**Background**

An operator of shops, hospitals and stations cleans large hard floors at night. It runs its own machines, and its own workshop repairs them. It needs an autonomous floor scrubber robot that wets, scrubs and dries the floor, with a service dock at the wall that charges it, drains it, refills it and doses detergent with nobody present.

The maker is a sheet-metal machine builder with no press tools for sheet. Its deburring tumbler takes blanks up to 300 mm. It will build 1,200 sets a year.

**Goals**

- Clean at least 1,900 m² an hour on a straight run (width times speed).
- Press the scrubbing tools on a level floor with at least 280 N.
- Carry a clean-water tank of 46 litres, and have room for the dirty water of a whole filling.
- Run 2.4 hours on a 48 V battery with everything at full load, 950 W.
- Change the parts that wear on the floor without tools.

**Constraints**

- The robot passes a doorway 800 mm wide and turns round in an aisle 1.4 m wide.
- It is at most 1.3 m high, so that staff can see over it, and weighs at most 180 kg without water.
- It works on wet ramps of 7 %.
- One person can push a dead robot away on the level with 150 N.
- It sees people, shelves and stair edges, and stops when touched. Robot and dock have emergency stops. IEC 63327 applies.
- The dock gets 230 V at 10 A, water at G1/2 and a drain. With everything that sticks out, it reaches at most 750 mm from the wall.

## Design

**What the floor and the water ask**

I estimate the empty robot at 154 kg. With 46 litres it works at 200 kg. If someone fills both tanks, it stands at about 244 kg, and the tank shelf carries about 900 N of water. On a 7 % ramp the drive must give 137 N for the slope, 39 N for rolling at 2 %, about 54 N for squeegee drag and about 33 N for the brushes' drag, 263 N in all. At 1.2 m/s, 1,900 m² an hour needs a track of 440 mm.

**1. Half a metre of scrubbing between castor and wheels**

The front castor's sweep and the drive wheels leave 298 mm along the robot. One 500 mm disc doesn't fit there. Two 254 mm discs do, and the castor swings in the waist between them. Side by side at 255 mm pitch they would leave a 1 mm stripe. I skew the pair by 12 degrees, so the tracks overlap by about 5 mm and clean 503 mm.

**2. Brush load from a spring**

A rigid actuator would turn every dip in the floor into a change of load. Two parallel links of 160 mm keep the deck level, and a 750 N self-locking actuator lowers it. The actuator's upper eye hangs on a sprung plunger with 35 mm of float. At work the spring gives 5.5 N/mm × 31.5 mm = 173 N. With about 15 kg of deck, that makes 324 N. Each disc then needs 162 N × 0.35 × 0.1 m = 5.7 N m, against 7 N m rated.

**3. Two driven wheels, not one steered wheel**

At work the brushes carry 324 N and the squeegee about 90 N, which leaves some 1,550 N on the wheels. A steered front wheel would have about 30 % of that. At a wet friction of 0.3 it grips with 139 N, too little for the ramp. Two rear wheels with 70 % grip with 325 N, and they turn the robot about the middle of their axle. Each needs 13 N m on the ramp; the gearmotor gives 15 N m, 35 at peak.

The wheel's load stays out of the gearbox. The hub runs on two 6005 bearings on a hollow stub, with the tyre's middle exactly between them, and the motor shaft carries torque only. At peak torque its key bears 35 N m / 8.5 mm over 62 mm², 66 MPa.

**4. A squeegee that trails and gives way**

The rear blade is 720 mm wide, 108 mm beyond the scrubbed track on each side, so it still catches the water in bends. The squeegee swings 15 degrees each way on a pin behind the axle; a fixed one would be dragged sideways. It has its own set of the same links and actuator as the deck, but its spring is soft, 0.66 N/mm. At the foot of a 7 % ramp the floor rises 331 mm × 0.07 = 23 mm relative to the blades. The float gives about 32 mm each way, and the load changes by only 15 N.

**5. Tanks one behind the other, battery below**

Stacked tanks would come out equally high, but the upper one would cover the lower one's mouth, and the debris basket must lift out. So they stand one behind the other on a shelf at 480 mm, both open under the lid. The 28 kg battery lies beneath them. Most electronics stand behind the tanks in a steel box, the control and power boards under their own cover.

The blower can pull 14 kPa, which puts 0.49 × 0.415 m² × 14 kPa = 2.8 kN on the waste tank's broad face. Four moulded tunnels tie the broad faces together, and the wall is 6 mm. Tunnels, walls and the float valve's level take volume: it shuts at about 35 litres.

**6. A welded steel frame**

Bolted aluminium profiles would be lighter, but would give the workshop many joints to keep tight. Laser-cut and bent S235, welded, suits the maker. The floor plate is 4 mm, the sides 2.5 mm, and the shelf, mast and rear box 2 mm. Even if one 30 × 30 × 2 cross tube took all 900 N, it would see 900 × 539 / 8 / 1,815 mm³ = 33 MPa. The wheel brackets are 6 mm S355.

**7. One front that comes off whole**

Most sensors look forward. Nine of the sixteen sit with the front covers on a bent mast, held by four M5 screws from the sides. Two lidars and four depth cameras see people and shelves, two downward sensors see stair edges, and eight sonars catch what light misses.

**8. Touch, stop and power**

Three safety edges around the bumper share one loop. It and the robot's stop button feed a safety relay, which opens the contactor, takes the torque off both drives, closes the wheel brakes and stops the blower and both lifts. The computer stays alive. A pull handle at the back opens the brakes mechanically.

The 48 V battery fills its bay with a case of 17 litres. It has 16 cells of 3.2 V and 60 Ah, 3,072 Wh, of which I use 2,760. Of the 950 W, the brushes take 400 and the blower 350, which leaves 200 W for wheels and electronics.

**9. A dock that forgives 25 mm sideways**

The robot drives in nose first. Its drain port is 188 mm wide at the mouth and narrows inward. The dock's spout is at most 128 mm wide and tapers too, which leaves at least 25 mm on each side. The filling nozzle pushes through a slit rubber flap over a trough. The charging bars are nickel-plated copper, and a diode keeps them dead when undocked. The 58 V, 25 A charger draws about 7 A from the mains. Valve and pumps sit below the electrics.

**Making 1,200 sets**

- Sheet parts: laser and brake. Larger blanks are brushed, because the tumbler can't take them.
- Covers: injection-moulded ABS and PC-ABS. Draft and screw bosses are part of the shape.
- Water tanks: rotationally moulded HDPE, with 5 mm of room above and beside the robot's tanks for scatter.
- Squeegee body: gravity die-cast A356.
- Hubs, axles and bushes: turned.
- Tyres, skirt and caps: moulded rubber. Blades: die-cut.
- Bought: motors, actuators, pumps, blower, battery, sensors, castor, brushes, hoses.

**Assembly and service**

1. Weld and coat the frame; pin in links, yokes and actuators.
2. Fit pumps and valves, wheel drives, castor, deck and battery.
3. Fit squeegee and bumper, then the finished front.
4. Lower in the tanks; fit electronics and blower, then run cables and hoses. Deck and actuator cables get slack for the travel.
5. Close panels, doors, back, belt and lid.
6. Build the dock, level it and tie it to the wall.

Magnets hold the brushes. Four fixed pins push them off in the deck's last 10 mm of lift, and they slide out once a side rail is pulled off its two thumb screws. Two star knobs free the squeegee, and eleven M4 thumb screws its blades. None stands behind a support wheel: there the rear band has 13 mm of room, and a thumb screw needs 22 mm to come out. The loose rear blade slides out downward and turns over to a new edge. One thumb screw holds each support wheel on its axle, so the wheel's height stays set when it is changed.

**Check against the brief**

- Cleaning rate: met, 0.503 m × 1.2 m/s = 2,170 m²/h.
- Brush load: met by calculation, 324 N on a level floor. The actuator has 11 mm of stroke left to keep it there as the bristles wear.
- Clean tank: met, 46 litres brimful; about 45 to the overflow.
- Dirty water of a whole filling: missed, about 35 litres. The robot may have to dock before its clean water is used up. The tank must take 11 litres more: over 478 × 246 mm inside, that is 94 mm of height, and the robot grows to about 1,250 mm; the dock's filling nozzle must rise with the flap.
- 2.4 hours at full load: met by calculation. At 950 W a new battery lasts 2,760 / 950 = 2.9 h, and still 2.4 h when it has lost 17 % of its capacity; with 50 Ah it would be 2.42 h, with no margin for ageing. Wheels, (39 + 54 + 33) N × 1.2 m/s = 150 W, and electronics, about 100 W, pass their 200 W, though. At 1,000 W a new battery lasts 2.76 h, and 2.4 h leave 150 W for motor losses, which are to be tested.
- Wear parts without tools: met for brushes, for removing the squeegee, and for its blades and support wheels. Missed for the castor and the tyres, which are bolted on. Question to the buyer: may the workshop use tools for castor and tyres?
- Doorway: met, about 724 mm over the blades; swung aside, they reach 372 mm from the robot's middle.
- Aisle: met, the bumper's corner sweeps 610 mm from the axle's middle, 1.22 m across.
- Height: met, 1,156 mm to the beacon.
- Mass: to be tested. The estimate is 154 kg, with 35 for the dock, but the pieces of both add up to nearer 204 kg. The taller tank comes on top. If the dock keeps to its 35, the robot has 169 kg; its own pieces must be added up before release.
- Ramp: met for torque, 13 N m a wheel against 15 rated, and 14.3 N m even at 180 kg plus 46 litres; grip on wet floors to be tested.
- Pushing: missed if the robot dies at work. Its self-locking actuators then keep the tools down, and 39 N of rolling, 54 N of squeegee and 324 N × 0.35 = 113 N of brushes make 206 N. With the tools raised it is 39 N plus the gears' drag, to be tested. A socket at the back must let a portable 24 V battery raise both lifts, past the control board. How it cuts the board off, so that the battery doesn't feed it, has to be worked out.
- Sensing, stops and IEC 63327: to be tested; the stop at a touch is missed at the squeegee. Elsewhere it isn't shown: grip, blades and stopped brushes, (325 + 54 + 113) N, need 0.29 m to stop 200 kg from 1.2 m/s, and the edges stand out only about 5 mm. Either the sensors must slow the robot before it touches anyone, or the bumper needs that much travel. The dock has its own stop button, which cuts its valve and the charger's enable line.
- Dock: met, 645 mm from wall to nozzle tip; supplies as given. Whether the robot always docks within the 25 mm, so that it is charged, drained, refilled and dosed with nobody present, is to be tested.

Weak spots that stay open: the deck has no gimbal and the squeegee no roll pivot, so a floor that tilts sideways loads them unevenly. How unevenly has to be worked out; if the blades then leave water, the squeegee needs that pivot. To change the battery, both doors, a rear panel and the drain hose must come off.

The squeegee's end rollers stand behind the safety edges, and that I don't accept. A further edge in the same loop must ride on the squeegee round its ends and back, within the 28 mm that the doorway leaves on each side, and unplug by hand; whether it trips before the squeegee swings away is to be tested.

**Ankles, dirty water and a dead robot**

The squeegee's safety edge, the taller waste tank and the socket for the lifts aren't in the model that follows. All hold up its release; without the squeegee's safety edge, and until the stop at a touch is shown all round, it may not even be tried among people.

design.py (build123d, millimetres) builds the pieces and their assembly, and ends with product, the parts list, where each made piece names the folder of its shop programs. Its other words: bodies: what moves as one, the first standing still; joins: how the copies of a body hold; joints: a tree, each at 0 in the pose drawn; stops: copies that meet at the end of a range; loops: pins that close a linkage; couples: gears, screws, belts and cables; followers: pushed along until they touch; rolls: how it runs on the floor; springs: their two ends; cables: drawn only; order: each copy with the way it comes from, and how far; show: about six seconds of the product at work; along: threaded on before the wire is fixed; carries: the load of its use; yearly: how many are made in a year; spec: the ratings, loads, sizes and flows of such a product; drives: what moves each axis; tools: tool points with their payload. Part 1 of 6:

FILE: design.py
"""Autonomous scrubber-dryer with twin discs, and its service dock. The robot faces -y; its left side is +x."""

from functools import cache
from math import acos, asin, ceil, cos, degrees, hypot, radians, sin, sqrt, tan

from build123d import *


X, Y, Z = Vector(1, 0, 0), Vector(0, 1, 0), Vector(0, 0, 1)
ADD, CUT, COMMON = Mode.ADD, Mode.SUBTRACT, Mode.INTERSECT
SIDES = (1, -1)  # left, right
CLEAR = {3: 3.4, 4: 4.5, 5: 5.5, 6: 6.6, 8: 9, 10: 11}  # ISO 273 clearance holes
PITCH = {3: 0.5, 4: 0.7, 5: 0.8, 6: 1, 8: 1.25, 10: 1.5, 22: 1.5}
WELD_NUT = {3: (7.5, 3, 4.5), 4: (9, 3.5, 6), 5: (10, 4, 7), 6: (11, 5, 8), 8: (14, 6.5, 10.5)}  # DIN 929: across flats, height, collar
NUT_HOLE, NUT_COLLAR = {d: collar + 0.1 for d, (_, _, collar) in WELD_NUT.items()}, 0.6
PILOT = {2.9: 2.3, 4.2: 3.4, 4.8: 3.9}  # cored holes for thread-forming screws


# ---------------------------------------------------------------- places and patterns
def at(point, way=Z, x_dir=None):
    """A place whose z points along way; for a screw, toward its head."""
    return Plane(point, x_dir=x_dir, z_dir=way).location


def places(points, way=Z):
    return [at(point, way) for point in points]


def paired(points):
    """Each point, and its image on the right side."""
    return [(side * p[0], *p[1:]) for p in points for side in SIDES]


def across(points, x):
    """Places at (y, z) on both faces +-x, looking outward."""
    return [at((side * x, y, z), X * side) for side in SIDES for y, z in points]


def circle(d, count, z, start=0, way=Z):
    turns = [radians(start + 360 * k / count) for k in range(count)]
    return places([(d / 2 * cos(t), d / 2 * sin(t), z) for t in turns], way)


def grid(w, h, z, way=Z):
    return places(paired([(w / 2, h / 2, z), (w / 2, -h / 2, z)]), way)


def on(homes, local):
    return [home * place for home in homes for place in local]


def raised(spots, by):
    return on(spots, [Pos(0, 0, by)])


def facet(point, heading, lean, uv=(0, 0)):
    """A plane that faces heading and leans back; point has the coordinates uv on it."""
    h, t = radians(heading), radians(lean)
    plane = Plane(point, x_dir=(-sin(h), cos(h), 0), z_dir=(cos(h) * cos(t), sin(h) * cos(t), sin(t)))
    return Plane(plane.from_local_coords((-uv[0], -uv[1], 0)), plane.x_dir, plane.z_dir)


def other_side(place):
    """The right side's place for a piece that is symmetric about its own y-z plane."""
    p = place if isinstance(place, Plane) else Plane(place)
    return at((-p.origin.X, p.origin.Y, p.origin.Z), (-p.z_dir.X, p.z_dir.Y, p.z_dir.Z), (p.x_dir.X, -p.x_dir.Y, -p.x_dir.Z))


def both(spots):
    return [*spots, *map(other_side, spots)]


# ---------------------------------------------------------------- sketches
def whole(half):
    """A symmetric outline from the corners (u, v, radius) of its +u half."""
    return [*half, *[(-p[0], *p[1:]) for p in reversed(half)]]


def rect(u0, v0, u1, v1, r=0):
    return [(u0, v0, r), (u1, v0, r), (u1, v1, r), (u0, v1, r)]


def centred(w, h, r=0, u=0, v=0):
    return rect(u - w / 2, v - h / 2, u + w / 2, v + h / 2, r)


def corner(before, here, after, r):
    """Start, middle and end of the arc that rounds a corner."""
    a, b = (before - here).normalized(), (after - here).normalized()
    half = acos(a.dot(b)) / 2
    return here + a * (r / tan(half)), here + (a + b).normalized() * (r / sin(half) - r), here + b * (r / tan(half))


def outline(corners, grow=0.0):
    """The face inside corners (u, v, radius), with every side moved out by grow."""
    points = [Vector(c[0], c[1]) for c in corners]
    turn = 1 if sum(a.cross(b).Z for a, b in zip(points, points[1:] + points[:1])) > 0 else -1
    moved, radii = [], []
    for before, here, after, c in zip(points[-1:] + points, points, points[1:] + points[:1], corners):
        m, n = ((q - p).normalized().cross(Z) * turn for p, q in ((before, here), (here, after)))
        moved.append(here + (m + n) * (grow / (1 + m.dot(n))))
        radii.append(max(c[2] + (grow if m.cross(n).Z * turn > 0 else -grow), 0.5) if len(c) > 2 and c[2] else 0)
    arcs = [corner(a, b, c, r) if r else (b, b, b) for a, b, c, r in zip(moved[-1:] + moved, moved, moved[1:] + moved[:1], radii)]
    edges = []
    for arc, following, r in zip(arcs, arcs[1:] + arcs[:1], radii):
        edges += [Edge.make_three_point_arc(*arc)] if r else []
        edges += [Edge.make_line(arc[2], following[0])] if (arc[2] - following[0]).length > 1e-4 else []
    return Face(Wire(edges))


def bent_section(path, t, r):
    """The section of a sheet whose face runs through path; the metal lies to its left, and r is the inner radius."""
    points = [Vector(*p) for p in path]
    ways = [(b - a).normalized() for a, b in zip(points, points[1:])]
    near, far = [(*path[0], 0)], [(*tuple(points[0] + Z.cross(ways[0]) * t)[:2], 0)]
    for point, a, b in zip(points[1:], ways, ways[1:]):
        m, n, left = Z.cross(a), Z.cross(b), a.cross(b).Z > 0
        near.append((point.X, point.Y, r + t if left else r))
        far.append((*tuple(point + (m + n) * (t / (1 + m.dot(n))))[:2], r if left else r + t))
    return [*near, (*path[-1], 0), (*tuple(points[-1] + Z.cross(ways[-1]) * t)[:2], 0), *reversed(far)]


# ---------------------------------------------------------------- features, used inside BuildPart
def pad(plane, corners, z0, z1, mode=ADD, grow=0.0):
    extrude(plane.offset(z0) * outline(corners, grow), z1 - z0, dir=plane.z_dir, mode=mode)


def drafted(plane, corners, z0, z1, draft, mode=ADD, grow=0.0, blend=(0, 0)):
    """An extrusion with the size of corners on the plane, narrowing along its normal; blend rounds the edges at z0 and at z1."""
    body = loft([plane.offset(z) * outline(corners, grow - z * tan(radians(draft))) for z in (z0, z1)], ruled=True, mode=Mode.PRIVATE).solid()
    for z, r in zip((z0, z1), blend):
        body = body.fillet(r, lying_on(plane.offset(z), body.edges())) if r else body
    add(body, mode=mode)


def lying_on(plane, edges):
    return edges.filter_by(lambda e: all(abs(plane.to_local_coords(e @ share).Z) < 1e-3 for share in (0, 0.5, 1)))


def inside_corners(part, least=60):
    """The edges at which two faces meet in a hollow, and turn by least degrees or more."""
    sides = {}
    for face in part.faces():
        for edge in face.edges():
            sides.setdefault(edge, []).append((face.normal_at(edge @ 0.5), edge))
    pairs = [(*pair[0], pair[1][0]) for pair in sides.values() if len(pair) == 2]
    return ShapeList(edge for n, edge, m in pairs if n.get_angle(m) >= least and n.cross(m).dot(edge % 0.5) < 0)


def block(x0, y0, z0, x1, y1, z1, r=0, mode=ADD):
    pad(Plane.XY, rect(x0, y0, x1, y1, r), z0, z1, mode)


def turned(profile, spots=(Location(),), mode=ADD):
    """A revolve about z of the corners (diameter, z), at each of spots."""
    solid = Solid.revolve(Plane.XZ * outline([(c[0] / 2, *c[1:]) for c in profile]), 360, Axis.Z)
    add([spot * solid for spot in spots], mode=mode)


def rod(d, z0, z1, spots=(Location(),), mode=ADD, d1=None):
    turned([(0, z0), (d, z0), (d1 or d, z1), (0, z1)], spots, mode)


def holes(spots, d, depth, start=0):
    rod(d, -depth, -start, spots, CUT)


def cored(spots, d, depth, way=1):
    """Moulded holes with draft, which widen along -z of each spot, or along +z."""
    rod(d + 0.2 * (way > 0), -depth - 1, 1, spots, CUT, d + 0.2 * (way < 0))


def blind_taps(spots, d, depth):
    """Tapped to depth, with the tap drill's hole and point beyond."""
    core, floor = d - PITCH[d], depth + 2 * PITCH[d]
    turned([(0, 0), (d, 0), (d, -depth), (core, -depth), (core, -floor), (0, -floor - 0.3 * core)], spots, CUT)


def pocket(plane, mouth, floor, depth, r, wall=0.0):
    """Cuts a recess from the rectangle mouth (u0, v0, u1, v1) down to floor; with wall, the room that its walls take."""
    slopes = [(f - m) / depth for m, f in zip(mouth, floor)]
    rings = [[m + s * d + out * wall * hypot(1, s) for m, s, out in zip(mouth, slopes, (-1, -1, 1, 1))] for d in (-3, depth + wall)]
    radii = (r + wall, min(r / 2 + wall, 0.4 * (rings[1][3] - rings[1][1])))
    loft([plane.offset(-d) * outline(rect(*ring, radius)) for d, ring, radius in zip((-3, depth + wall), rings, radii)], ruled=True, mode=CUT)


def bosses(spots, lengths, screw):
    """Cored screw bosses; each spot is a boss's free end, and it reaches lengths to its wall."""
    for spot, length in zip(spots, lengths):
        spread = 2 * length * tan(radians(0.6))
        rod(2 * screw + spread, -length - 1.2, 0, [spot], d1=2 * screw)
        rod(PILOT[screw] - spread, -length, 0, [spot], CUT, PILOT[screw])


def wells(spots, wall=0.0):
    """Sunk screw seats; each spot is the underside of a well's floor. With wall, the room that they take."""
    rod(WELL_D + 2 * wall, 0 if wall else WELL_FLOOR, 110, spots, CUT, WELL_D + 2 * wall + 12)


def faceted(planes, inset=0.0, radius=0):
    """The convex body behind the planes and their images on the right side."""
    body = Solid.make_box(1200, 1400, 1400, Plane((-600, -700, -100)))
    for plane in [*planes, *[Plane(other_side(p)) for p in planes if abs(p.z_dir.X) > 1e-6]]:
        body = body.split(plane.offset(-inset), keep=Keep.BOTTOM)
    inside = [e for e in body.edges() if abs(e.center().X) < 599 and abs(e.center().Y) < 699 and -99 < e.center().Z < 1299]
    return body.fillet(radius - inset, inside) if radius else body


def mirrored(part):
    with BuildPart() as image:
        add(mirror(part, Plane.YZ, mode=Mode.PRIVATE))
    return image.part


# ---------------------------------------------------------------- sizes: the skin
THICK, WALL, THIN, DRAFT, SEAM = 4.4, 3.5, 2.5, 0.6, 2  # walls of the largest, large and small mouldings
HEM_Z, BELT_Z, BELT_REAR_Z, LID_Z, TOP_Z = 210, 912, 884, 1012, 1110
NOSE_Y, NOSE_HALF, NOSE_LEAN, BACK_Y = -400, 159, 1.5, 450
FLANK_X, FLANK_Y, FLANK_LEAN, FLANK_TAPER = 344, -261, 3.25, 1
EDGE_R, SPLIT_Y = 7, 165
INNER_R = 1.5  # behind a crisp edge, where more would leave a sink mark
SHUT_OFF = 3  # the lean of faces along which a mould's halves close
UNDER_BELT = [(-450, -200), (-450, BELT_Z), (105, BELT_Z), (SPLIT_Y, BELT_REAR_Z), (540, BELT_REAR_Z), (540, -200)]
FRONT = facet((0, NOSE_Y, HEM_Z), -90, NOSE_LEAN, (0, HEM_Z))
CORNER = facet((NOSE_HALF, NOSE_Y, HEM_Z), -53, 1.2, (0, HEM_Z))
FLANK = facet((FLANK_X, FLANK_Y, HEM_Z), FLANK_TAPER, FLANK_LEAN, (FLANK_Y, HEM_Z))
REAR_CORNER = facet((332, 388, HEM_Z), 53, DRAFT)
BACK = facet((0, BACK_Y, BELT_REAR_Z), 90, DRAFT)
BROW = facet((0, -344, 1050), -90, 42)
CONSOLE = facet((0, 335, 1045), 90, 45)
ROOF = [Plane.XY.offset(TOP_Z), BROW, facet((300, -272, LID_Z), -53, 37), facet((300, 0, LID_Z), 0, 31.5), CONSOLE]
WELL_D, WELL_FLOOR = 14, 3

FASCIA_EDGE = [(341, HEM_Z + 1), (338, 254), (319, 254), (311, 414), (179, 474, 10), (179, 847), (283, 896), (283, BELT_Z - 3)]
PORT = dict(mouth=(-94, 233, 94, 329), floor=(-82, 243, 82, 323), depth=65, r=12)
CLIFF_POCKET = dict(mouth=(102, 733, 152, 790), floor=(111, 768, 143, 774), depth=20, r=8)
SONAR_AT, SONAR, SMALL_SONAR_AT, SMALL_SONAR = (125, 273), (27, 55), (126, 873), (20, 29)
DRAIN_Z = 305
PORT_RIM, SIDE_SONAR_AT, SIDE_SONAR = (4, 1.5), (-245, 233), (14, 26)  # the rim's width and height; the sonars under the upright lenses
COLUMN_EDGE = rect(-91, 335, 91, 906, 16)
CAMERA_POCKET = dict(mouth=(-66, 821, 66, 884), floor=(-53, 835, 53, 871), depth=10, r=10)
UPPER_POCKET = dict(mouth=(-66, 692, 66, 788), floor=(-52, 754, 52, 758), depth=38, r=9)
LOWER_POCKET = dict(mouth=(-66, 583, 66, 688), floor=(-52, 617, 52, 623), depth=45, r=9)
CONTACT_Z, CONTACT_PITCH, CONTACT_PLATE, CONTACT_PLATE_T = 470, 54, (126, 128, 12), 3
BAR, BAR_THREAD, SLEEVE_D, LENS_PROUD = (90, 26, 10), 6.3, 8, 1.5
CAMERA, CAMERA_Z, TILT_LIDAR = (90, 25, 25), 853, (88, 38, 30)
SLANT_LENS, SLANT_LENS_DEPTH = [(39, 824), (164, 872), (164, 892), (39, 844)], WALL + 2  # on the corner facet
UPRIGHT_LENS, UPRIGHT_LENS_END = [(206, 258), (246, 258), (242, 394), (199, 408)], Plane.XZ.offset(235)
SLANT_BEVEL, CORNER_STEP = (24, 2), (500, 540, 5)  # width and depth of the facet under a slant lens; foot, top and depth of the step in a rear corner
DOOR_EDGE = [(-226, HEM_Z - 20), (266, HEM_Z - 20), (152, 744, 50), (-226, 744, 30)]  # on the flank
DOOR_SEAT, DOOR_SEAT_R, DOOR_T, MAGNET = 4.5, 1.4, 1.2, (20, 5)
DOOR_SCREWS_AT = [(-177, 697), (112, 697)]
DOOR_MAGNETS_AT = [(-195, 245), (215, 245)]
SCOOP = dict(mouth=(-222, 700, 130, 815), floor=(-212, 705, 120, 745), depth=DOOR_SEAT - 0.5, r=30)
HOSE_SLOT = [(272, 245, 26), (334, 245, 26), (334, 735, 10), (362, 765, 20), (362, 836, 16), (264, 836, 16), (264, 765, 20), (272, 735, 10)]
GUN_RECESS = [(u, v, 10) for u, v in ((310, 800), (240, 715), (300, 630), (335, 440), (385, 440), (396, 711))]
HOSE_Y, HOSE_DEPTH, GUN_DEPTH = 303, 38, 24
POD_AT, POD_TILT, POD_CAMERA = (216, 955), -45, Pos(0, -8, 30.5) * Rot(25, 0, 0)  # it looks ahead and down
POD_BASE = whole([(59, -33), (74, -14), (74, 18), (56, 40)])
POD_FACE = whole([(57, -22), (61, -18), (61, 18), (57, 22)])
DOME_D, DOME_AT = 70, Pos(0, -10)  # on the brow
BROW_EDGE = whole([(85, -64, 4), (118, -39, 4), (120, 52, 4)])
LIP_Y, LIP_Z, NOTCH_HALF = -378, 1028, 124  # the front edge of the lid's lips, and its notch round the brow
BROW_NOTCH, BROW_FLOOR_Z = [(88, 990), (142, 1022)], 990
FLAP, FLAP_T = (180, 70), 2
FLAP_AT = FRONT.location * Pos(0, BELT_Z + FLAP[1] / 2, -THICK - FLAP_T)
TRAY = rect(-267, -204, 267, 156, 30)
HANDLE_Y, HANDLE_Z, HANDLE_X, HANDLE_W = 492, (920, 980), 287, 28
GRIP_ROOM, LEDGE_Z, FINGER_SLOT = rect(-235, 420, 235, 520, 10), 892, 12  # 42 mm for the fingers in front of the handle
STOP_AT, BEACON_AT, HINGE_X = Pos(180, 240, TOP_Z), Pos(-180, 240, TOP_Z), 150
BUMPER_EDGE = [(177, -409, 25), (348, -281, 25), (348, -203)]
BUMPER_Z, BUMPER_LEDGE, BUMPER_END, STRIP_Z = (48, 140), 48, 270, (34, 61)

# ---------------------------------------------------------------- sizes: frame and tanks
BASE_T, SHEET_T, FRAME_X, SIDE_T = 4, 2, 272, 2.5
BASE_TOP = HEM_Z + BASE_T
BASE_EDGE = whole([(157, -392, 5), (320, -269, 5), (320, 381, 5), (242, 440, 3), (242, 447, 2)])
MAST_Y, MAST_HALF, BOX_Y, BOX_HALF, BOX_END = -352, 160, 236, 243, 448
SHELF_Z, TUBE, LOW_TUBES_Y, HIGH_TUBES_Y = 480, 30, (-262, 20, 170), (-262, -160, 65)
TANK_W, TANK_H, TANK_R, NECK_H = 490, 415, 25, 35
TANK_PLAY = 5  # room above and beside the tanks for the scatter of rotational moulding
CLEAN = dict(depth=250, wall=5, neck=120, mouth=100, neck_y=-30)  # 46 litres
WASTE = dict(depth=258, wall=6, neck=150, mouth=126, neck_y=-26)  # the float shuts at 35 litres
TANK_TOP = SHELF_Z + TANK_H
TRAY_Z = TANK_TOP + TANK_PLAY
CLEAN_TANK, WASTE_TANK = Location((0, -160, SHELF_Z), (0, 0, 180)), Pos(0, 99, SHELF_Z)
NECKS = [home * Pos(0, size["neck_y"], TANK_H) for home, size in ((CLEAN_TANK, CLEAN), (WASTE_TANK, WASTE))]
TRAY_DRAIN, DRAIN_GROMMET_D = at((258, -120, TRAY_Z), -Z), 18
DRAIN_GROMMET = Pos(TRAY_DRAIN.position.X, TRAY_DRAIN.position.Y, SHELF_Z)
FILL_Y = -234


def front_y(z, proud=0.0):
    return NOSE_Y + (z - HEM_Z) * tan(radians(NOSE_LEAN)) - proud


def facing(z, proud=0.0):
    """The upright plane that meets the front at height z."""
    return Plane.XZ.offset(-front_y(z, proud))


def flank_x(y, z):
    return FLANK_X - (z - HEM_Z) * tan(radians(FLANK_LEAN)) - (y - FLANK_Y) * tan(radians(FLANK_TAPER))


def middle(recess):
    return (recess["mouth"][1] + recess["mouth"][3]) / 2


def roof_of(recess, proud, share, u=0):
    """The place on a recess's sloping roof, at a share of its depth, looking out and down."""
    top = Vector(u, front_y(middle(recess), proud), recess["mouth"][3])
    slope = Vector(0, recess["depth"], recess["floor"][3] - recess["mouth"][3])
    return at(top + slope * share, slope.cross(X), X)


# ---------------------------------------------------------------- fastenings of the skin
FASCIA_BOSSES = places(paired([(128, MAST_Y, z) for z in (370, 620, 830)]), Y)
COLUMN_BOSSES = places(paired([(70, MAST_Y, z) for z in (370, 805)]), Y)
SIDE_WELLS = across([(-196, 300), (-196, 630), (40, 712)], FRAME_X)
LEFT_WELLS = [at((FRAME_X, 186, 470), X), *places([(BOX_HALF, HOSE_Y, 400), (BOX_HALF, HOSE_Y + 10, 800)], X)]
RIGHT_WELLS = [at((FRAME_X, 186, 470), X), *places([(BOX_HALF, 356, 530), (BOX_HALF, 330, 715)], X)]  # drawn on the left
DOOR_PLANE = FLANK.offset(-DOOR_SEAT)
DOOR_SCREWS = [DOOR_PLANE.location * Pos(u, v, DOOR_T) for u, v in DOOR_SCREWS_AT]  # drawn on the left
DOOR_MAGNETS = [DOOR_PLANE.location * Pos(u, v, 0) for u, v in DOOR_MAGNETS_AT]
CONTACT_FLOOR = at((0, front_y(CONTACT_Z), CONTACT_Z), -Y, X)
BARS = on([CONTACT_FLOOR], [Pos(0, side * CONTACT_PITCH / 2) for side in SIDES])
BAR_SCREWS = places(paired([(25, 0, -WALL)]), -Z)
FRONT_CAMERA = at((0, MAST_Y - CAMERA[2], CAMERA_Z), -Y, X)
FLOOR_CAMERA = roof_of(UPPER_POCKET, WALL, 0.55) * Pos(0, 0, -WALL - 0.5)
TILT_LIDAR_AT = roof_of(LOWER_POCKET, WALL, 0.58) * Pos(0, 0, -WALL - 0.5)
CLIFF_SENSORS = both([roof_of(CLIFF_POCKET, 0, 0.55, 127) * Pos(0, 0, -WALL)])
SONARS = [FRONT.location * Pos(u, v, -WALL) for u, v in paired([SONAR_AT])]
SMALL_SONARS = [FRONT.location * Pos(u, v, -WALL) for u, v in paired([SMALL_SONAR_AT])]
SIDE_SONARS = both([FLANK.location * Pos(*SIDE_SONAR_AT, -WALL)])
PODS = both([FLANK.location * Pos(*POD_AT) * Rot(0, 0, POD_TILT)])
CAMERA_TAP_X, POD_BRACKET_T = 22.5, 1.5
POD_BOSSES, POD_BRACKET_HOLES = places(paired([(52, -16, 0)]), -Z), places(paired([(CAMERA_TAP_X, -20, 0)]), -Z)
CAMERA_TAPS = places(paired([(CAMERA_TAP_X, 0, -CAMERA[2])]), -Z)
POD_HOLES, POD_CABLES, POD_CABLE_D = on(PODS, on([*POD_BOSSES, *POD_BRACKET_HOLES], [Rot(180, 0, 0)])), on(PODS, [Pos(0, 7)]), 16
BELT_SCREWS, LEDGE_SCREWS = places(paired([(258, y, TRAY_Z + THICK) for y in (-170, 110)])), places(paired([(218, 432, LEDGE_Z)]))
BRACKET_SCREWS = places(paired([(45, -361, BROW_FLOOR_Z - THICK)]), -Z)
BROW_DEPTH, BROW_RIM, BROW_CABLE_Y = 38, 11, -297
BROW_BOSSES = places(paired([(62, 0, -BROW_DEPTH)]), -Z)
HINGE_Z, HINGE_REACH = TOP_Z + 6, 22
HINGES = [Pos(side * HINGE_X, SPLIT_Y, HINGE_Z) for side in (1, 0, -1)]
HINGE_HOLES = places(paired([(18, HINGE_REACH, TOP_Z + 3 - HINGE_Z)]))
HOOD_SCREWS, LID_SCREWS = on(HINGES, HINGE_HOLES), on(HINGES, on([Rot(0, 0, 180)], HINGE_HOLES))
BOARD_HOLES = places(paired([(45, 0, 0)]), -Z)
SLANT_BOARD = CORNER.location * Pos(101.5, 858, -10) * Rot(0, 0, 21)
UPRIGHT_BOARD = CORNER.location * Pos(213, 332, -14) * Rot(0, 0, 93)
HOSE_AT = FLANK.location * Pos(HOSE_Y, 0, -HOSE_DEPTH)
HOSE_CLIPS = [HOSE_AT * Pos(0, v) for v in (640, 725)]
HOSE_FOOT = 285
GUN_HOSE_AT = (412, 330)
GUN_AT = FLANK.location * Pos(305, 690, -GUN_DEPTH) * Rot(0, 0, 38)
POSTS = places(paired([(310, -66, HEM_Z), (310, 134, HEM_Z)]))
NOSE_SCREWS = places(paired([(280, -286, BUMPER_Z[1])]))
NOSE_HINGE, NOSE_HINGE_AT, NOSE_HINGE_STUD = (140, 12, 3), Pos(0, -365, BUMPER_Z[1]), 16  # length, knuckle and leaf
NOSE_HINGE_STUDS = places([*paired([(58, -16, 0)]), *paired([(60, 17, NOSE_HINGE[2])])])  # in the bumper and in the castor plate
MAST_POST_Y, MAST_POST = -311, (30, 4)
TROUGH_Z = TRAY_Z + 2
TROUGH_SCREWS = places(paired([(58.5, MAST_POST_Y, TROUGH_Z + THIN)]))
GATES = {"fascia": at((0, front_y(558), 558), -Y), "side": at((flank_x(-90, 712) - DOOR_SEAT, -90, 712), X),
         "quarter": at((flank_x(190, 420) - DOOR_SEAT, 190, 420), X), "belt": at((45, 147, TRAY_Z), -Z),
         "nose": NOSE_HINGE_AT * Pos(0, -12)}  # sprues, drilled out; the neck's seal shuts the belt's, and the hinge's leaf covers the nose's
GATE_D, INSERT_D = 8, 6


# ---------------------------------------------------------------- the skin
@cache
def hull(inset=0.0):
    return faceted([FRONT, CORNER, FLANK, REAR_CORNER], inset, EDGE_R)


@cache
def crown(inset=0.0):
    """The hull under its faceted roof."""
    with BuildPart() as body:
        add(hull(inset))
        add(faceted([*ROOF, BACK], inset), mode=COMMON)
    return body.part


def fascia_pockets(wall=0.0):
    pocket(facing(middle(PORT)), **PORT, wall=wall)
    for plane in (facing(middle(CLIFF_POCKET)), facing(middle(CLIFF_POCKET)).shift_origin((-254, front_y(middle(CLIFF_POCKET)), 0))):
        pocket(plane, **CLIFF_POCKET, wall=wall)


@cache
def fascia_form():
    with BuildPart() as form:
        add(faceted([FRONT, CORNER], 0, EDGE_R))
        drafted(Plane.XZ.offset(330), whole(FASCIA_EDGE), -110, 90, DRAFT, COMMON)
        drafted(FRONT, rect(*PORT["mouth"], PORT["r"]), -1, PORT_RIM[1], 30, grow=PORT_RIM[0])
        fascia_pockets()
        fillet(lying_on(facing(middle(PORT), -PORT["depth"]), inside_corners(form.part)), WALL / 2)
    return form.part


@cache
def fascia_room():
    with BuildPart() as room:
        add(faceted([FRONT, CORNER], WALL, EDGE_R))
        fascia_pockets(WALL)
    return room.part


def make_fascia(drilled=True):
    with BuildPart() as fascia:
        add(fascia_form())
        add(fascia_room(), mode=CUT)
        fillet(lying_on(FRONT.offset(-WALL), inside_corners(fascia.part)), WALL / 2)
        bosses(FASCIA_BOSSES, [MAST_Y - front_y(b.position.Z, -WALL) for b in FASCIA_BOSSES], 4.8)
        for window in (rect(-79, 574, 79, 894, 8), rect(-72, 397, 72, 543, 8)):  # behind the column
            drafted(FRONT, window, -8, 2, 5, CUT)
        rod(13, -60, 0, COLUMN_BOSSES[:2], CUT, 15)
        for size, (u, v) in ((SONAR, SONAR_AT), (SMALL_SONAR, SMALL_SONAR_AT)):
            for side in SIDES:
                drafted(FRONT, centred(*size, 0.45 * size[0], side * u, v), -5, 2, 4, CUT, 0.3)
        for sensor in CLIFF_SENSORS:
            drafted(Plane.XZ.offset(-sensor.position.Y), centred(22, 6, 2, sensor.position.X, sensor.position.Z - 1), -8, 12, 1, CUT)
        rod(20, -6, 2, [at((0, front_y(middle(PORT)) + PORT["depth"], DRAIN_Z), -Y)], CUT, 19.8)
        if drilled:
            holes([GATES["fascia"]], GATE_D, 6, -2)
    return fascia.part


def column_pockets(wall=0.0):
    for recess in (CAMERA_POCKET, UPPER_POCKET, LOWER_POCKET):
        pocket(facing(middle(recess), WALL), **recess, wall=wall)
    drafted(Plane(CONTACT_FLOOR), centred(*CONTACT_PLATE), -wall, 12, -3, CUT, wall + 0.3)


@cache
def column_form():
    with BuildPart() as form:
        drafted(FRONT, COLUMN_EDGE, -70, 0, 4)
        drafted(FRONT, COLUMN_EDGE, 0, WALL, 40)
        column_pockets()
    return form.part


def make_sensor_column(drilled=True):
    with BuildPart() as room:
        pad(FRONT, COLUMN_EDGE, -80, 0, grow=20)
        column_pockets(WALL)
    with BuildPart() as column:
        add(column_form())
        add(room.part, mode=CUT)
        fillet(lying_on(FRONT, inside_corners(column.part)), INNER_R)
        bosses(COLUMN_BOSSES, [MAST_Y - front_y(b.position.Z) for b in COLUMN_BOSSES], 4.8)
        drafted(Plane(FRONT_CAMERA), centred(*CAMERA[:2], 12), -8, 6, 1, CUT, 0.5)
        for sensor, size in ((FLOOR_CAMERA, (84, 12, 5)), (TILT_LIDAR_AT, (82, 27, 13))):
            centre = (sensor * Pos(0, 0, 2)).position
            drafted(Plane.XZ.offset(-centre.Y), centred(*size, 0, centre.Z), -16, 16, 1, CUT)
        cored(on(BARS, BAR_SCREWS), SLEEVE_D + 0.3, WALL, -1)
        if drilled:
            holes([CONTACT_FLOOR], INSERT_D, WALL + 1)
    return column.part


def make_contact_plate():
    with BuildPart() as plate:
        with BuildSketch():
            RectangleRounded(*CONTACT_PLATE)
            with GridLocations(1, CONTACT_PITCH, 1, 2):
                SlotOverall(BAR[0] + 0.6, BAR[1] + 0.6, mode=CUT)
            Circle(CLEAR[4] / 2, mode=CUT)
        extrude(amount=CONTACT_PLATE_T)
    return plate.part


def make_charging_bar():
    with BuildPart() as bar:
        with BuildSketch():
            SlotOverall(*BAR[:2])
        extrude(amount=BAR[2])
        blind_taps(raised(BAR_SCREWS, -WALL), 5, BAR_THREAD)
    return bar.part


def door_seat(wall=0.0):
    drafted(FLANK.offset(-DOOR_SEAT), DOOR_EDGE, -wall, DOOR_SEAT + 4, -20, CUT, wall + 1, (0 if wall else DOOR_SEAT_R, 0))


def magnet_seat(spot, wall=0.0):
    rod(MAGNET[0] + 0.3 + 2 * wall, -MAGNET[1] - wall, 3, [spot], CUT, MAGNET[0] + 2 + 2 * wall)


def side_pockets(wall=0.0):
    wells(SIDE_WELLS[:3], wall)
    magnet_seat(DOOR_MAGNETS[0], wall)


def slant_bevel():
    """The facet that falls away toward the slant lens."""
    foot, head = (CORNER.from_local_coords(p) for p in SLANT_LENS[:2])
    along, (width, depth) = (head - foot).normalized(), SLANT_BEVEL
    section = Plane(foot, x_dir=CORNER.z_dir.cross(along), z_dir=along)
    pad(section, [(-width, 0), (0, -depth), (8, -depth), (8, 2), (-width, 2)], -20, (head - foot).length + 3, CUT)


@cache
def side_panel_form():
    with BuildPart() as form:
        add(hull())
        door_seat()
        pocket(FLANK, **SCOOP)
        side_pockets()
        slant_bevel()
    return form.part


def make_left_side_panel(drilled=True):
    with BuildPart() as room:
        add(hull(WALL))
        door_seat(WALL)
        pocket(FLANK, **SCOOP, wall=WALL - 0.3)
        side_pockets(THIN)
    with BuildPart() as panel:
        add(side_panel_form())
        drafted(Plane.YZ.offset(310), rect(-385, HEM_Z + 0.5, SPLIT_Y - 1, BELT_Z - 3), -150, 50, -DRAFT, COMMON)
        add(room.part, mode=CUT)
        pad(Plane.XZ, [(100, 200), (350, 200), (350, 400), (182, 477, 12), (182, 820), (286, 870), (286, 930), (100, 930)], 256, 420, CUT)  # meets the fascia
        drafted(Plane.YZ.offset(335), [(-275, 255), (-233, 255), (-233, 396), (-275, 410)], -30, 15, 2, CUT)  # upright lens
        drafted(Plane.YZ.offset(300), [(103, 915), (103, 930), (180, 930), (180, 873)], -20, 20, 2, CUT, SEAM)  # the belt's step
        drafted(FLANK, [(-164, 180), (200, 180), (200, 676), (-164, 676, 20)], -14, 4, 6, CUT)  # service opening
        drafted(FLANK, centred(*SIDE_SONAR, 0.45 * SIDE_SONAR[0], *SIDE_SONAR_AT), -5, 2, 5, CUT, 0.3)
        cored(raised(SIDE_WELLS[:3], WELL_FLOOR), CLEAR[5], WELL_FLOOR)
        if drilled:
            holes([GATES["side"]], GATE_D, 6, -2)
            holes(DOOR_SCREWS, INSERT_D, 8)
    return panel.part


def make_right_side_panel(drilled=True):
    return mirrored(make_left_side_panel(drilled))


def corner_step(wall=0.0):
    foot, top, depth = CORNER_STEP
    section = Plane(REAR_CORNER.origin, x_dir=REAR_CORNER.y_dir, z_dir=REAR_CORNER.x_dir)
    pad(section, [(-30, -depth), (foot - HEM_Z, -depth), (top - HEM_Z, 0), (top - HEM_Z + 16, 2), (-30, 2)], -40, 150, CUT, wall)


def quarter_pockets(side, wall=0.0):
    door_seat(wall)
    corner_step(wall)
    magnet_seat(DOOR_MAGNETS[1], wall and THIN)
    if side > 0:
        drafted(FLANK, HOSE_SLOT, -HOSE_DEPTH - wall, 3, -7, CUT, wall, (WALL / 2 + wall, 0))
    else:
        drafted(FLANK, GUN_RECESS, -GUN_DEPTH - wall, 3, -14, CUT, wall, (WALL / 2 + wall, 0))
    wells(LEFT_WELLS if side > 0 else RIGHT_WELLS, wall and THIN)


@cache
def quarter_panel_form(side):
    with BuildPart() as form:
        add(hull())
        quarter_pockets(side)
    return form.part


def quarter_panel(side, drilled):
    with BuildPart() as room:
        add(hull(WALL))
        quarter_pockets(side, WALL)
    with BuildPart() as panel:
        add(quarter_panel_form(side))
        drafted(Plane.YZ.offset(310), rect(SPLIT_Y + 1, HEM_Z + 0.5, BACK_Y + 8, BELT_REAR_Z - 3), -90, 50, -DRAFT, COMMON)
        add(room.part, mode=CUT)
        fillet(lying_on(FLANK.offset(-WALL), inside_corners(panel.part, 45 if side > 0 else 60)).filter_by(lambda e: not e.is_closed), WALL / 2)
        block(200, 425, 200, BOX_HALF + 1, 470, 900, mode=CUT)
        cored(raised(LEFT_WELLS if side > 0 else RIGHT_WELLS, WELL_FLOOR), CLEAR[5], WELL_FLOOR)
        if side > 0:
            rod(46, -14, 3, [HOSE_AT * Pos(0, HOSE_FOOT)], CUT, 42)
        else:
            rod(25, -30, 25, [at((296, *GUN_HOSE_AT), X)], CUT, 23)  # the spray hose leaves here
        if drilled:
            holes([GATES["quarter"]], GATE_D, 6, -2)
            holes(HOSE_CLIPS if side > 0 else [GUN_AT], INSERT_D, 6, -1)
    return panel.part


def make_left_quarter_panel(drilled=True):
    return quarter_panel(1, drilled)


def make_right_quarter_panel(drilled=True):
    return mirrored(quarter_panel(-1, drilled))


def make_left_door():
    with BuildPart() as door:
        pad(Plane.XY, DOOR_EDGE, 0, DOOR_T)
        split(bisect_by=Plane.XZ.offset(-HEM_Z), keep=Keep.BOTTOM)
        with Locations(*DOOR_SCREWS_AT):
            Hole(CLEAR[4] / 2)
    return door.part


def make_right_door():
    """The left door's blank, turned over."""
    return make_left_door()


def belt_body(inset):
    """The shoulder belt with its hood, handle, tank tray and brow seat, less inset."""
    grip = whole([(HANDLE_X, 380), (HANDLE_X, HANDLE_Y, 12)])
    gap = whole([(HANDLE_X - HANDLE_W, 360), (HANDLE_X - HANDLE_W, HANDLE_Y - HANDLE_W, 8)])
    with BuildPart() as handle:
        drafted(Plane.XY.offset(HANDLE_Z[1]), grip, -130, -inset, SHUT_OFF, grow=-inset)
        drafted(Plane.XY.offset(HANDLE_Z[1]), gap, -131, 1, -SHUT_OFF, CUT, inset)
    with BuildPart() as body:
        add(crown(inset))
        pad(Plane.YZ, [(-450, LID_Z - inset), (SPLIT_Y + 1 + inset, LID_Z - inset), (SPLIT_Y + 3 + inset, 1130), (-450, 1130)], -350, 350, CUT)
        drafted(Plane.XY.offset(LEDGE_Z), GRIP_ROOM, -inset, 110, -2, CUT, inset, (THICK / 2 + inset, 0))
        add(handle.part)
        drafted(Plane.XY.offset(TRAY_Z + THICK), TRAY, -inset, 130, -2, CUT, inset, (THICK / 2 + inset, 0))
        with BuildPart(mode=CUT):
            pad(Plane.XZ, whole(BROW_NOTCH), 260, 420, grow=inset)
            split(bisect_by=facet((0, -280, BROW_FLOOR_Z), -90, 2).offset(-inset))
    return body.part


@cache
def belt_form():
    with BuildPart() as form:
        add(belt_body(0))
        fillet(inside_corners(form.part).filter_by(lambda e: e.bounding_box().min.Z > BROW_FLOOR_Z - 1), THICK / 2)
    return form.part


def flap_window(mode):
    top = BELT_Z + FLAP[1] + 1
    drafted(Plane.XY.offset(top), rect(-FLAP[0] / 2, front_y(top), FLAP[0] / 2, front_y(top, -2 * THICK)), BELT_Z - 1 - top, 0, SHUT_OFF, mode)


def make_belt(drilled=True):
    with BuildPart() as belt:
        add(belt_form())
        add(belt_body(THICK), mode=CUT)
        corners = inside_corners(belt.part, 40)
        fillet(corners.filter_by(lambda e: e.bounding_box().min.Z > BROW_FLOOR_Z - 1) + lying_on(Plane.XY.offset(HANDLE_Z[1] - THICK), corners), INNER_R)
        fillet(lying_on(CONSOLE.offset(-THICK), inside_corners(belt.part, 40)).filter_by(lambda e: abs(e.center().X) < GRIP_ROOM[1][0] + THICK), INNER_R)
        pad(Plane.YZ, UNDER_BELT, -400, 400, CUT)
        with BuildPart() as tray:
            drafted(Plane.XY.offset(TRAY_Z + THICK), TRAY, -THICK, 12, -2, grow=THICK, blend=(1.5 * THICK, 0))
            drafted(Plane.XY.offset(TRAY_Z + THICK), TRAY, 0, 13, -2, CUT, blend=(THICK / 2, 0))
        with BuildPart(mode=CUT) as under_handle:
            block(-300, 400, 870, 300, 520, HANDLE_Z[0])
            add(crown(), mode=CUT)
        flap_window(CUT)
        for neck, size in zip(NECKS, (CLEAN, WASTE)):
            cored(raised([neck], TANK_PLAY + THICK), size["neck"] + 8, THICK)
        cored([TRAY_DRAIN], 12, THICK, -1)
        cored(LEDGE_SCREWS, CLEAR[6] + 1, THICK)
        cored(BELT_SCREWS, CLEAR[5], THICK)
        cored(BRACKET_SCREWS, CLEAR[4], THICK, -1)
        cored([STOP_AT, BEACON_AT], 22.4, THICK)  # IEC 60947-5-1, 22 mm
        cored([at((0, BROW_CABLE_Y, BROW_FLOOR_Z))], 20, THICK)
        drafted(Plane.XY.offset(1045), centred(190, 76, 6, 0, 335), -60, 50, 1, CUT)  # display
        hinge_bosses(HOOD_SCREWS)
        if drilled:
            holes([GATES["belt"]], GATE_D, THICK)
            holes(POD_HOLES, CLEAR[3], THICK + 1, -1)
            holes(POD_CABLES, POD_CABLE_D, 6, -1)
    return belt.part


def hinge_bosses(screws):
    rod(8.4, -17, -5, screws, d1=8.7)
    rod(PILOT[4.2] + 0.25, -18, -2, screws, CUT, PILOT[4.2] - 0.1)


def lid_lips(inset):
    """The two finger grips that stand out beside the brow."""
    with BuildPart() as lips:
        add(hull(inset + 0.5))
        add(faceted([facet((0, LIP_Y, LIP_Z), -90, 62), facet((NOSE_HALF, LIP_Y, LIP_Z), -53, 58)], inset), mode=COMMON)
        drafted(Plane.XY.offset(LID_Z), rect(-196, -420, 196, -320), -60, 70, 8, COMMON, -inset)
    return lips.part


@cache
def lid_form():
    with BuildPart() as form:
        add(crown())
        pad(Plane.YZ, [(SPLIT_Y, 950), (SPLIT_Y - 3, 1130), (520, 1130), (520, -200), (SPLIT_Y + 18, -200)], -400, 400, CUT)
        add(lid_lips(0))
    return form.part


def finger_slot(mode):
    pad(Plane.XZ, whole([(194, LID_Z), (191, LID_Z + FINGER_SLOT)]), 330, 420, mode)


def make_lid():
    with BuildPart() as lid:
        add(lid_form())
        add(crown(WALL), mode=CUT)
        fillet(inside_corners(lid.part, 20).filter_by(lambda e: e.bounding_box().max.Z > LID_Z + 50), WALL / 2)
        add(lid_lips(WALL), mode=CUT)
        split(bisect_by=Plane.XY.offset(LID_Z + SEAM))
        drafted(Plane.XY.offset(LID_Z), rect(-NOTCH_HALF, -420, NOTCH_HALF, -304, 4), -1, 90, 1, CUT)  # round the brow
        finger_slot(CUT)
        for side in SIDES:  # ribs that rest on the belt
            drafted(Plane.XY.offset(LID_Z), centred(2, 10, 0, side * 150, -367), 0, 16, -DRAFT)
        for x in (hinge.position.X + side * 22 for hinge in HINGES for side in SIDES):  # ribs that take a push against the stop
            loft([Pos(x, 0, TOP_Z - deep) * outline(rect(-w / 2, y0, w / 2, SPLIT_Y - y1)) for deep, w, y0, y1 in ((WALL - 1, 2.1, -200, 10), (30, 1.55, 60, 11))], ruled=True)
        hinge_bosses(LID_SCREWS)
    return lid.part


@cache
def brow_form():
    with BuildPart() as form:
        drafted(Plane.XY, BROW_EDGE, -50, 0, 1.5)
        rod(DOME_D + 14, 0, 1.2, [DOME_AT], d1=DOME_D + 10)
    return form.part


def make_brow():
    with BuildPart() as brow:
        add(brow_form())
        drafted(Plane.XY, BROW_EDGE, -51, -3, 1.5, CUT, -THIN, (0, THIN / 2))
        split(bisect_by=Plane.XY.offset(-BROW_RIM))
        bosses(BROW_BOSSES, [BROW_DEPTH - 3] * 2, 4.2)
        rod(DOME_D + 2, -4, 2, [DOME_AT], CUT, DOME_D + 1.5)
    return brow.part


@cache
def pod_form():
    with BuildPart() as form:
        loft([outline(POD_BASE), Pos(0, 0, 2) * outline(POD_BASE, -0.05), POD_CAMERA * Pos(0, 0, 0.5) * outline(POD_FACE)], ruled=True)
    return form.part


def make_pod():
    with BuildPart() as room:
        loft([outline(POD_BASE, -2.6), POD_CAMERA * Pos(0, 0, 0.5 - THIN) * outline(POD_FACE, -1.8)], ruled=True)
        fillet(room.edges().filter_by(lambda e: e.bounding_box().max.Z > 1), THIN / 2)
    with BuildPart() as pod:
        add(pod_form())
        add(room.part, mode=CUT)
        bosses(POD_BOSSES, [25.3] * 2, 2.9)
        add(pod_form(), mode=COMMON)
        drafted(Plane.XY.offset(POD_CAMERA.position.Z), centred(*CAMERA[:2], 11, 0, POD_CAMERA.position.Y + 0.5), -10, 10, 1, CUT, 0.6)
    return pod.part


def lens_bosses(board):
    spots = on([board], BOARD_HOLES)
    bosses(spots, [-CORNER.to_local_coords(s.position).Z - 0.5 for s in spots], 2.9)


@cache
def slant_lens_form():
    with BuildPart() as form:
        drafted(CORNER, SLANT_LENS, -WALL, LENS_PROUD, 2)
        drafted(CORNER.offset(-WALL), [(29, 820), (164, 872), (164, 904), (29, 852)], -20, 0, 1, grow=0.3)
    return form.part


def make_left_slant_lens():
    with BuildPart() as lens:
        add(slant_lens_form())
        split(bisect_by=CORNER.offset(-SLANT_LENS_DEPTH))
        drafted(CORNER, SLANT_LENS, -8, -0.5, 2, CUT, -2, (0, 1))
        lens_bosses(SLANT_BOARD)
    return lens.part


def make_right_slant_lens():
    return mirrored(make_left_slant_lens())


@cache
def upright_lens_form():
    with BuildPart() as form:
        drafted(CORNER, UPRIGHT_LENS, -30, 3, 1)
        drafted(CORNER.offset(-WALL), [(193, 262), (210, 262), (202, 405), (184, 405)], -26.5, 0, 1)
        add(hull(-LENS_PROUD), mode=COMMON)
    return form.part


def upright_lens_land():
    """The faces on which its mould is parted: the inner one, and the outer one behind the lens's end."""
    with BuildPart() as land:
        add(hull(-LENS_PROUD))
        split(bisect_by=UPRIGHT_LENS_END, keep=Keep.BOTTOM)
        add(hull(WALL + 2))
    return land.part


def make_left_upright_lens():
    with BuildPart() as room:
        drafted(CORNER, UPRIGHT_LENS, -40, 3, 1, grow=-2)
        add(hull(0.5), mode=COMMON)
        fillet(room.edges() - lying_on(CORNER.offset(-40), room.edges()), 1)
        add(hull(WALL + 2))
    with BuildPart() as lens:
        add(upright_lens_form())
        add(room.part, mode=CUT)
        split(bisect_by=UPRIGHT_LENS_END)
        lens_bosses(UPRIGHT_BOARD)
    return lens.part


def make_right_upright_lens():
    return mirrored(make_left_upright_lens())


def make_flap():
    """A slit membrane that the dock's nozzle pushes through."""
    with BuildPart() as flap:
        with BuildSketch():
            with Locations((0, 1.5)):
                RectangleRounded(FLAP[0] + 20, FLAP[1] + 3, 2)
            Rectangle(156, 1.2, mode=CUT)
            with GridLocations(48, 1, 4, 1):
                Rectangle(1.2, 62, mode=CUT)
        extrude(amount=FLAP_T)
    return flap.part


def bumper_plan(end):
    return whole([*BUMPER_EDGE[:2], (BUMPER_EDGE[2][0], end)])


@cache
def bumper_form():
    with BuildPart() as form:
        drafted(Plane.XY.offset(BUMPER_Z[1]), bumper_plan(BUMPER_EDGE[2][1] - 1.5), -110, 0, DRAFT)
        chamfer(form.faces().sort_by(Axis.Z)[-1].edges().filter_by(lambda e: e.center().Y < -210), 1.5)
    return form.part


def make_bumper_nose(drilled=True):
    with BuildPart() as nose:
        add(bumper_form())
        top = Plane.XY.offset(BUMPER_Z[1])
        drafted(top, bumper_plan(0), -120, -WALL, DRAFT, CUT, -WALL, (0, INNER_R))
        split(bisect_by=Plane.XY.offset(BUMPER_Z[0]))
        drafted(top, bumper_plan(0), -5, 1, 1, CUT, -BUMPER_LEDGE)
        cored([*on([NOSE_HINGE_AT], NOSE_HINGE_STUDS[:2]), *NOSE_SCREWS], CLEAR[6], WALL)
        if drilled:
            holes([GATES["nose"]], GATE_D, WALL)
    return nose.part


def make_nose_strip():
    with BuildPart() as strip:
        plan = bumper_plan(BUMPER_EDGE[2][1] - 6)
        pad(Plane.XY, plan, STRIP_Z[0], STRIP_Z[1], grow=5.5)
        chamfer(strip.edges().filter_by(Plane.XY).filter_by(lambda e: e.center().Y < -210), 2)
        pad(Plane.XY, bumper_plan(0), BUMPER_Z[0], STRIP_Z[1], CUT, 0.9)
        pad(Plane.XY, bumper_plan(0), 0, STRIP_Z[1], CUT, -6)
    return strip.part


RAIL_LENGTH = BUMPER_END - BUMPER_EDGE[2][1] - 1
RAIL_T, RAIL_SEAT = 3, BUMPER_Z[1] - WALL
STRIP_SECTION = [(-6, STRIP_Z[0]), (3, STRIP_Z[0]), (5, STRIP_Z[0] + 2), (5, STRIP_Z[1] - 2), (3, STRIP_Z[1]), (0, STRIP_Z[1]), (0, BUMPER_Z[0]), (-6, BUMPER_Z[0])]
RAILS = [Location((side * BUMPER_EDGE[2][0], BUMPER_END - RAIL_LENGTH / 2, 0), (0, 0, 90 - 90 * side)) for side in SIDES]
RAIL_SCREWS = places(paired([(312, y, RAIL_SEAT + RAIL_T) for y in (-136, 204)]))


def make_bumper_rail():
    """Its slots are open inward: with two thumb screws eased it pulls off, and the brush slides out."""
    with BuildPart() as rail:
        folded(Plane.XZ, [(0, BUMPER_Z[0]), (0, RAIL_SEAT + RAIL_T), (-BUMPER_LEDGE, RAIL_SEAT + RAIL_T)], RAIL_T, -RAIL_LENGTH / 2, RAIL_LENGTH / 2)
        for spots, d in ((POSTS[::2], POST_D + 1), (RAIL_SCREWS[::2], CLEAR[6])):
            for x, y, _ in (spot.position for spot in in_frame(RAILS[0], spots)):
                block(-BUMPER_LEDGE - d, y - d / 2, RAIL_SEAT, x + d / 2, y + d / 2, BUMPER_Z[1], d / 2, CUT)
    return rail.part


def make_nose_hinge():
    """It ties the bumper to the castor plate. The posts keep the bumper from swinging up"""
    length, knuckle, t = NOSE_HINGE
    with BuildPart() as hinge_:
        block(-length / 2, -24, 0, length / 2, 0, t, 2)
        block(-length / 2, 0, t, length / 2, 24, 2 * t, 2)
        rod(knuckle - 3, -length / 2, length / 2, [at((0, 0, knuckle / 2), X)])
        for k in range(3):
            rod(knuckle, (k - 1.5) * length / 3 + 0.5, (k - 0.5) * length / 3 - 0.5, [at((0, 0, knuckle / 2), X)])
        rod(6, -NOSE_HINGE_STUD, 0, NOSE_HINGE_STUDS)
        rod(12, -20, 0, in_frame(NOSE_HINGE_AT, on([CASTOR_AT], CASTOR_BOLTS[2:])), CUT)  # clear of the castor's bolts
    return hinge_.part


def make_rail_strip():
    with BuildPart() as strip:
        pad(Plane.XZ, STRIP_SECTION, -RAIL_LENGTH / 2, RAIL_LENGTH / 2)
    return strip.part


# ---------------------------------------------------------------- the dock's cabinet
DOCK = Pos(530, 1050, 0)
DOCK_WALL, DOCK_DEPTH, DOCK_FOOT, DOCK_BOW, DOCK_BOW_R, DOCK_FACE = THICK, 380, 30, 28, 2000, -47
DOCK_EDGE = whole([(335, -30), (335, 436, EDGE_R), (250, 471), (250, 895), (283, 910, EDGE_R), (283, 1150)])
UNDER_DOCK = [(-80, -100), (-80, DOCK_FOOT), (DOCK_DEPTH + 5, DOCK_FOOT + 4.5), (DOCK_DEPTH + 5, -100)]
DOCK_TOP = facet((0, 0, 1067), -90, 84)

DOCK_PANEL, DOCK_ARCH, DOCK_WAIST = rect(-110, 364, 110, 1016, 18), rect(-300, -10, 300, 232, 40), [(172, 506, 6), (300, 453), (300, 914), (172, 858, 6)]
DOCK_WAIST_Y, DRAWER, NOZZLE_Z, TAG_Z, SPOUT_Z, DOCK_BLOCK_Z = 4, (524, 240, 190), 955, 774, 272, 460
DOCK_SPINE_Y = 12
DOCK_BOSSES = places(paired([(135, DOCK_SPINE_Y, z) for z in (300, 500, 1000)]), Y)
DOCK_FRONT = Plane.XZ.offset(-DOCK_FACE)
NOZZLE_AT, DOCK_BLOCK_AT, TAG_AT = (DOCK_FRONT.location * Pos(0, z) for z in (NOZZLE_Z, DOCK_BLOCK_Z, TAG_Z))
NOZZLE_SCREWS, DOCK_BLOCK_SCREWS = grid(76, 56, 3), grid(116, 130, 6)
SPOUT_AT = at((0, -DOCK_BOW - 3, SPOUT_Z), -Y, X)
SPOUT_SCREWS, CHUTE, CHUTE_L = places(paired([(74, 0, 3)])), (131, 63, 5), 66  # the chute leads into the transfer tank
DOCK_LENSES, DOCK_LIGHT_X = [at((side * 239, DOCK_WAIST_Y, 680), -Y, Z) for side in SIDES], 75
DOCK_STOP, FILLER_AT = DOCK_TOP.location * Pos(0, 140), DOCK_TOP.location * Pos(-185, 130)
TAP_BAY = rect(245, 600, 374, 880, 10)
FILLER_SCREWS = places(paired([(55, 60, 3)]))
STOP_PLATE, PLINTH_Z, DOCK_SEAM = (150, 110, 10), 85, (1.5, 1)  # a seam's mean width and its depth
PLINTH_SCREWS = across([(200, 68)], DOCK_EDGE[0][0] + 200 * tan(radians(DRAFT)))
HOOK_AT = facet((250, 0, 0), -DRAFT, 0).location * Pos(260, 540)
DOCK_TRIM_SCREWS = [*on([NOZZLE_AT], NOZZLE_SCREWS), *on([SPOUT_AT], SPOUT_SCREWS), *on([FILLER_AT], FILLER_SCREWS), HOOK_AT * Pos(0, 0, 3)]
DOCK_INSERTS = [*raised(DOCK_TRIM_SCREWS, -3), *raised(on([DOCK_BLOCK_AT], DOCK_BLOCK_SCREWS), -6)]


def dock_body(inset, inner=0.0):
    """The cabinet less inset; inner rounds the edges that become its inside corners."""
    with BuildPart() as body:
        drafted(Plane.XZ, DOCK_EDGE, -DOCK_DEPTH - 20 - inset, 60, DRAFT, grow=-inset)
        with BuildSketch(Plane.XY.offset(-100)):
            with Locations((0, DOCK_BOW_R - DOCK_BOW)):
                Circle(DOCK_BOW_R - inset)
        extrude(amount=1400, mode=COMMON)
        split(bisect_by=DOCK_TOP.offset(-inset), keep=Keep.BOTTOM)
        front = body.faces().filter_by(GeomType.CYLINDER).sort_by(SortBy.AREA)[-1].edges().filter_by(lambda e: e.center().Z > 0)
        if not inset:  # the blend of the lower front edges
            fillet(front.filter_by(lambda e: e.center().Z < DOCK_EDGE[2][1]), DOCK_WALL + INNER_R)
        top = body.faces().sort_by(Axis.Z)[-1].edges().filter_by(lambda e: e.center().Y < DOCK_DEPTH)
        fillet(top + front if inner else top, inner or EDGE_R - inset)
        drafted(DOCK_FRONT, DOCK_PANEL, -28 - inset, -inset, 45, grow=-inset * sqrt(2), blend=(0, inner))
        drafted(Plane.XZ.offset(36), DOCK_ARCH, -42 - inset, -inset, 22, grow=-inset * 1.08, blend=(0, inner))
        drafted(Plane(SPOUT_AT), centred(166, 80, 8), -10 - inset, -inset, 20, grow=-inset, blend=(0, inner))
        for side in SIDES:
            drafted(Plane.XZ.offset(-DOCK_WAIST_Y), [(side * c[0], *c[1:]) for c in DOCK_WAIST], -inset, 40, -15, CUT, inset, (DOCK_WALL / 2 + inset, 0))
    return body.part


@cache
def dock_cabinet_form():
    width, depth = DOCK_SEAM
    with BuildPart() as form:
        add(dock_body(0))
        corners = inside_corners(form.part, 35)
        valleys = corners.filter_by(lambda e: e.center().Y > DOCK_DEPTH / 4)
        arch = corners.filter_by(lambda e: e.center().Z < SPOUT_Z and abs(e.center().X) > DOCK_PANEL[1][0])
        panel = corners.filter_by(lambda e: e.center().Z > SPOUT_Z + 60 and abs(e.center().X) < DOCK_WAIST[0][0])
        fillet(valleys + arch + panel, DOCK_WALL / 2)
        with BuildPart(mode=CUT):  # the plinth's seam: square across the front, flared along the sides
            pad(Plane.XZ, centred(2 * DOCK_EDGE[0][0] - 3 * depth, width, 0, 0, PLINTH_Z), -20, 60)
            add(dock_body(depth), mode=CUT)
        for side in SIDES:
            wall = facet((side * DOCK_EDGE[0][0], 0, PLINTH_Z), 90 - side * (90 + DRAFT), 0)
            pad(Plane(wall.origin, x_dir=Z, z_dir=wall.x_dir), whole([((width - depth) / 2, -depth), ((width + 3 * depth) / 2, depth)]), -DOCK_DEPTH - 30, DOCK_DEPTH + 30, CUT)
            with BuildPart(mode=CUT):  # the seam round each waist panel
                waist = Plane.XZ.offset(-DOCK_WAIST_Y - depth / 2), [(side * c[0], *c[1:2]) for c in DOCK_WAIST]
                drafted(*waist, -depth / 2, depth, -45, grow=-6)
                drafted(*waist, -depth, 2 * depth, 45, CUT, -6 - width)
    return form.part


def make_dock_cabinet(drilled=True):
    with BuildPart() as cabinet:
        add(dock_cabinet_form())
        add(dock_body(DOCK_WALL, INNER_R), mode=CUT)
        fillet(lying_on(Plane.XZ.offset(-DOCK_WAIST_Y - DOCK_WALL), inside_corners(cabinet.part)), INNER_R)
        block(-400, DOCK_DEPTH, -100, 400, 500, 1200, mode=CUT)
        pad(Plane.YZ, UNDER_DOCK, -400, 400, CUT)
        drafted(Plane.XZ.offset(36), rect(-DRAWER[0] / 2, -40, DRAWER[0] / 2, DOCK_FOOT + DRAWER[2], 22), -8, 2, 1, CUT, 3)
        bosses(DOCK_BOSSES, [DOCK_SPINE_Y + DOCK_BOW - DOCK_WALL - 4] * 6, 4.8)
        cored([NOZZLE_AT], 20, DOCK_WALL)
        cored(on(DOCK_LENSES, [Pos(side * DOCK_LIGHT_X, 0) for side in SIDES]), 9, DOCK_WALL)
        for home, size in ((DOCK_BLOCK_AT, (90, 100, 6)), (SPOUT_AT, (CHUTE[0] + 1.2, CHUTE[1] + 1.2, CHUTE[2]))):
            drafted(Plane(home), centred(*size), -8, 1, 1, CUT)
        drafted(Plane.XZ.offset(-TAP_BAY[0][0]), rect(235, TAP_BAY[0][1], 270, TAP_BAY[2][1]), -150, 0, 1, CUT)  # bay of the water fittings
        if drilled:
            holes([DOCK_STOP, FILLER_AT], 22.5, 6, -1)
            holes(DOCK_INSERTS, INSERT_D, 6, -1)
            holes(PLINTH_SCREWS, CLEAR[4], 6, -1)
    return cabinet.part


# ---------------------------------------------------------------- sizes: running gear
WHEEL_D, WHEEL_W, AXLE_Y, BRACKET_X, BRACKET_T = 200, 50, 170, 200, 6
DRIVES = [at((side * BRACKET_X, AXLE_Y, WHEEL_D / 2), X * side, Y * side) for side in SIDES]  # z outward along the axle
BRACKET_TOP = HEM_Z - WHEEL_D / 2
BRACKET_BOLTS = places(paired([(55, BRACKET_TOP - BRACKET_T, z) for z in (-26, -48)]), -Y)
GEAR_BOLTS, HUB_BOLTS = circle(64, 4, BRACKET_T, 45), circle(61, 4, 76, 45)
GEAR_TAPS, HUB_TAPS, HUB_THREAD = raised(GEAR_BOLTS, -BRACKET_T - 8), raised(HUB_BOLTS, -10), 17
BEARINGS_Z, CIRCLIP_Z, SEAL_Z, TYRE_Z = (35, 47), 59.05, 25, 22
WHEEL_SHAFT_D, WHEEL_KEY_L, KEY_Z, CAP_END, BRUSH_KEY_L = 17, 36, 85, 104, 16  # 66 MPa on the wheel key's flank at peak torque
STUB = [(19, -5), (19, 62.5), (20, 63), (24, 63), (25, 62.5), (25, 60.3), (23.9, 60.3), (23.9, 59), (25, 59), (25, 35), (29, 35), (30, 34.5), (30, 5),
        (39, 5), (40, 4.5), (40, 0), (79, 0), (80, -0.5), (80, -7.5), (79, -8), (41, -8), (40, -7.5), (40, -5)]  # 6005 seat, DIN 471 groove
HUB = [(42, 24.5), (42, 35), (46.98, 35), (46.98, 65.5), (48, 66), (73, 66), (74, 65.5), (74, 24.5), (73, 24), (43, 24)]  # seats of the 6005 bearings (N7) and the seal
DRIVE_CAP = [(WHEEL_SHAFT_D, 65), (WHEEL_SHAFT_D, CAP_END - 0.5), (WHEEL_SHAFT_D + 1, CAP_END), (31, CAP_END), (32, CAP_END - 0.5), (32, 76), (73, 76), (74, 75.5), (74, 70), (46.9, 70),
             (46.9, 59.9), (45.9, 59.4), (40, 59.4), (40, 65)]
RIM_D, RIM_WEB = 170, (66, 70)
CASTOR_AT, CASTOR_D, CASTOR_TRAIL, CASTOR_PLATE_T = Pos(0, -314, 135), 100, 35, 8
CASTOR_BOLTS = grid(80, 60, -4, -Z)

LINK, LINK_HALF, LINK_T, LINK_Z, LINK_GAP, PIN_D = 160, 44.8, 3, 130, 50, 10
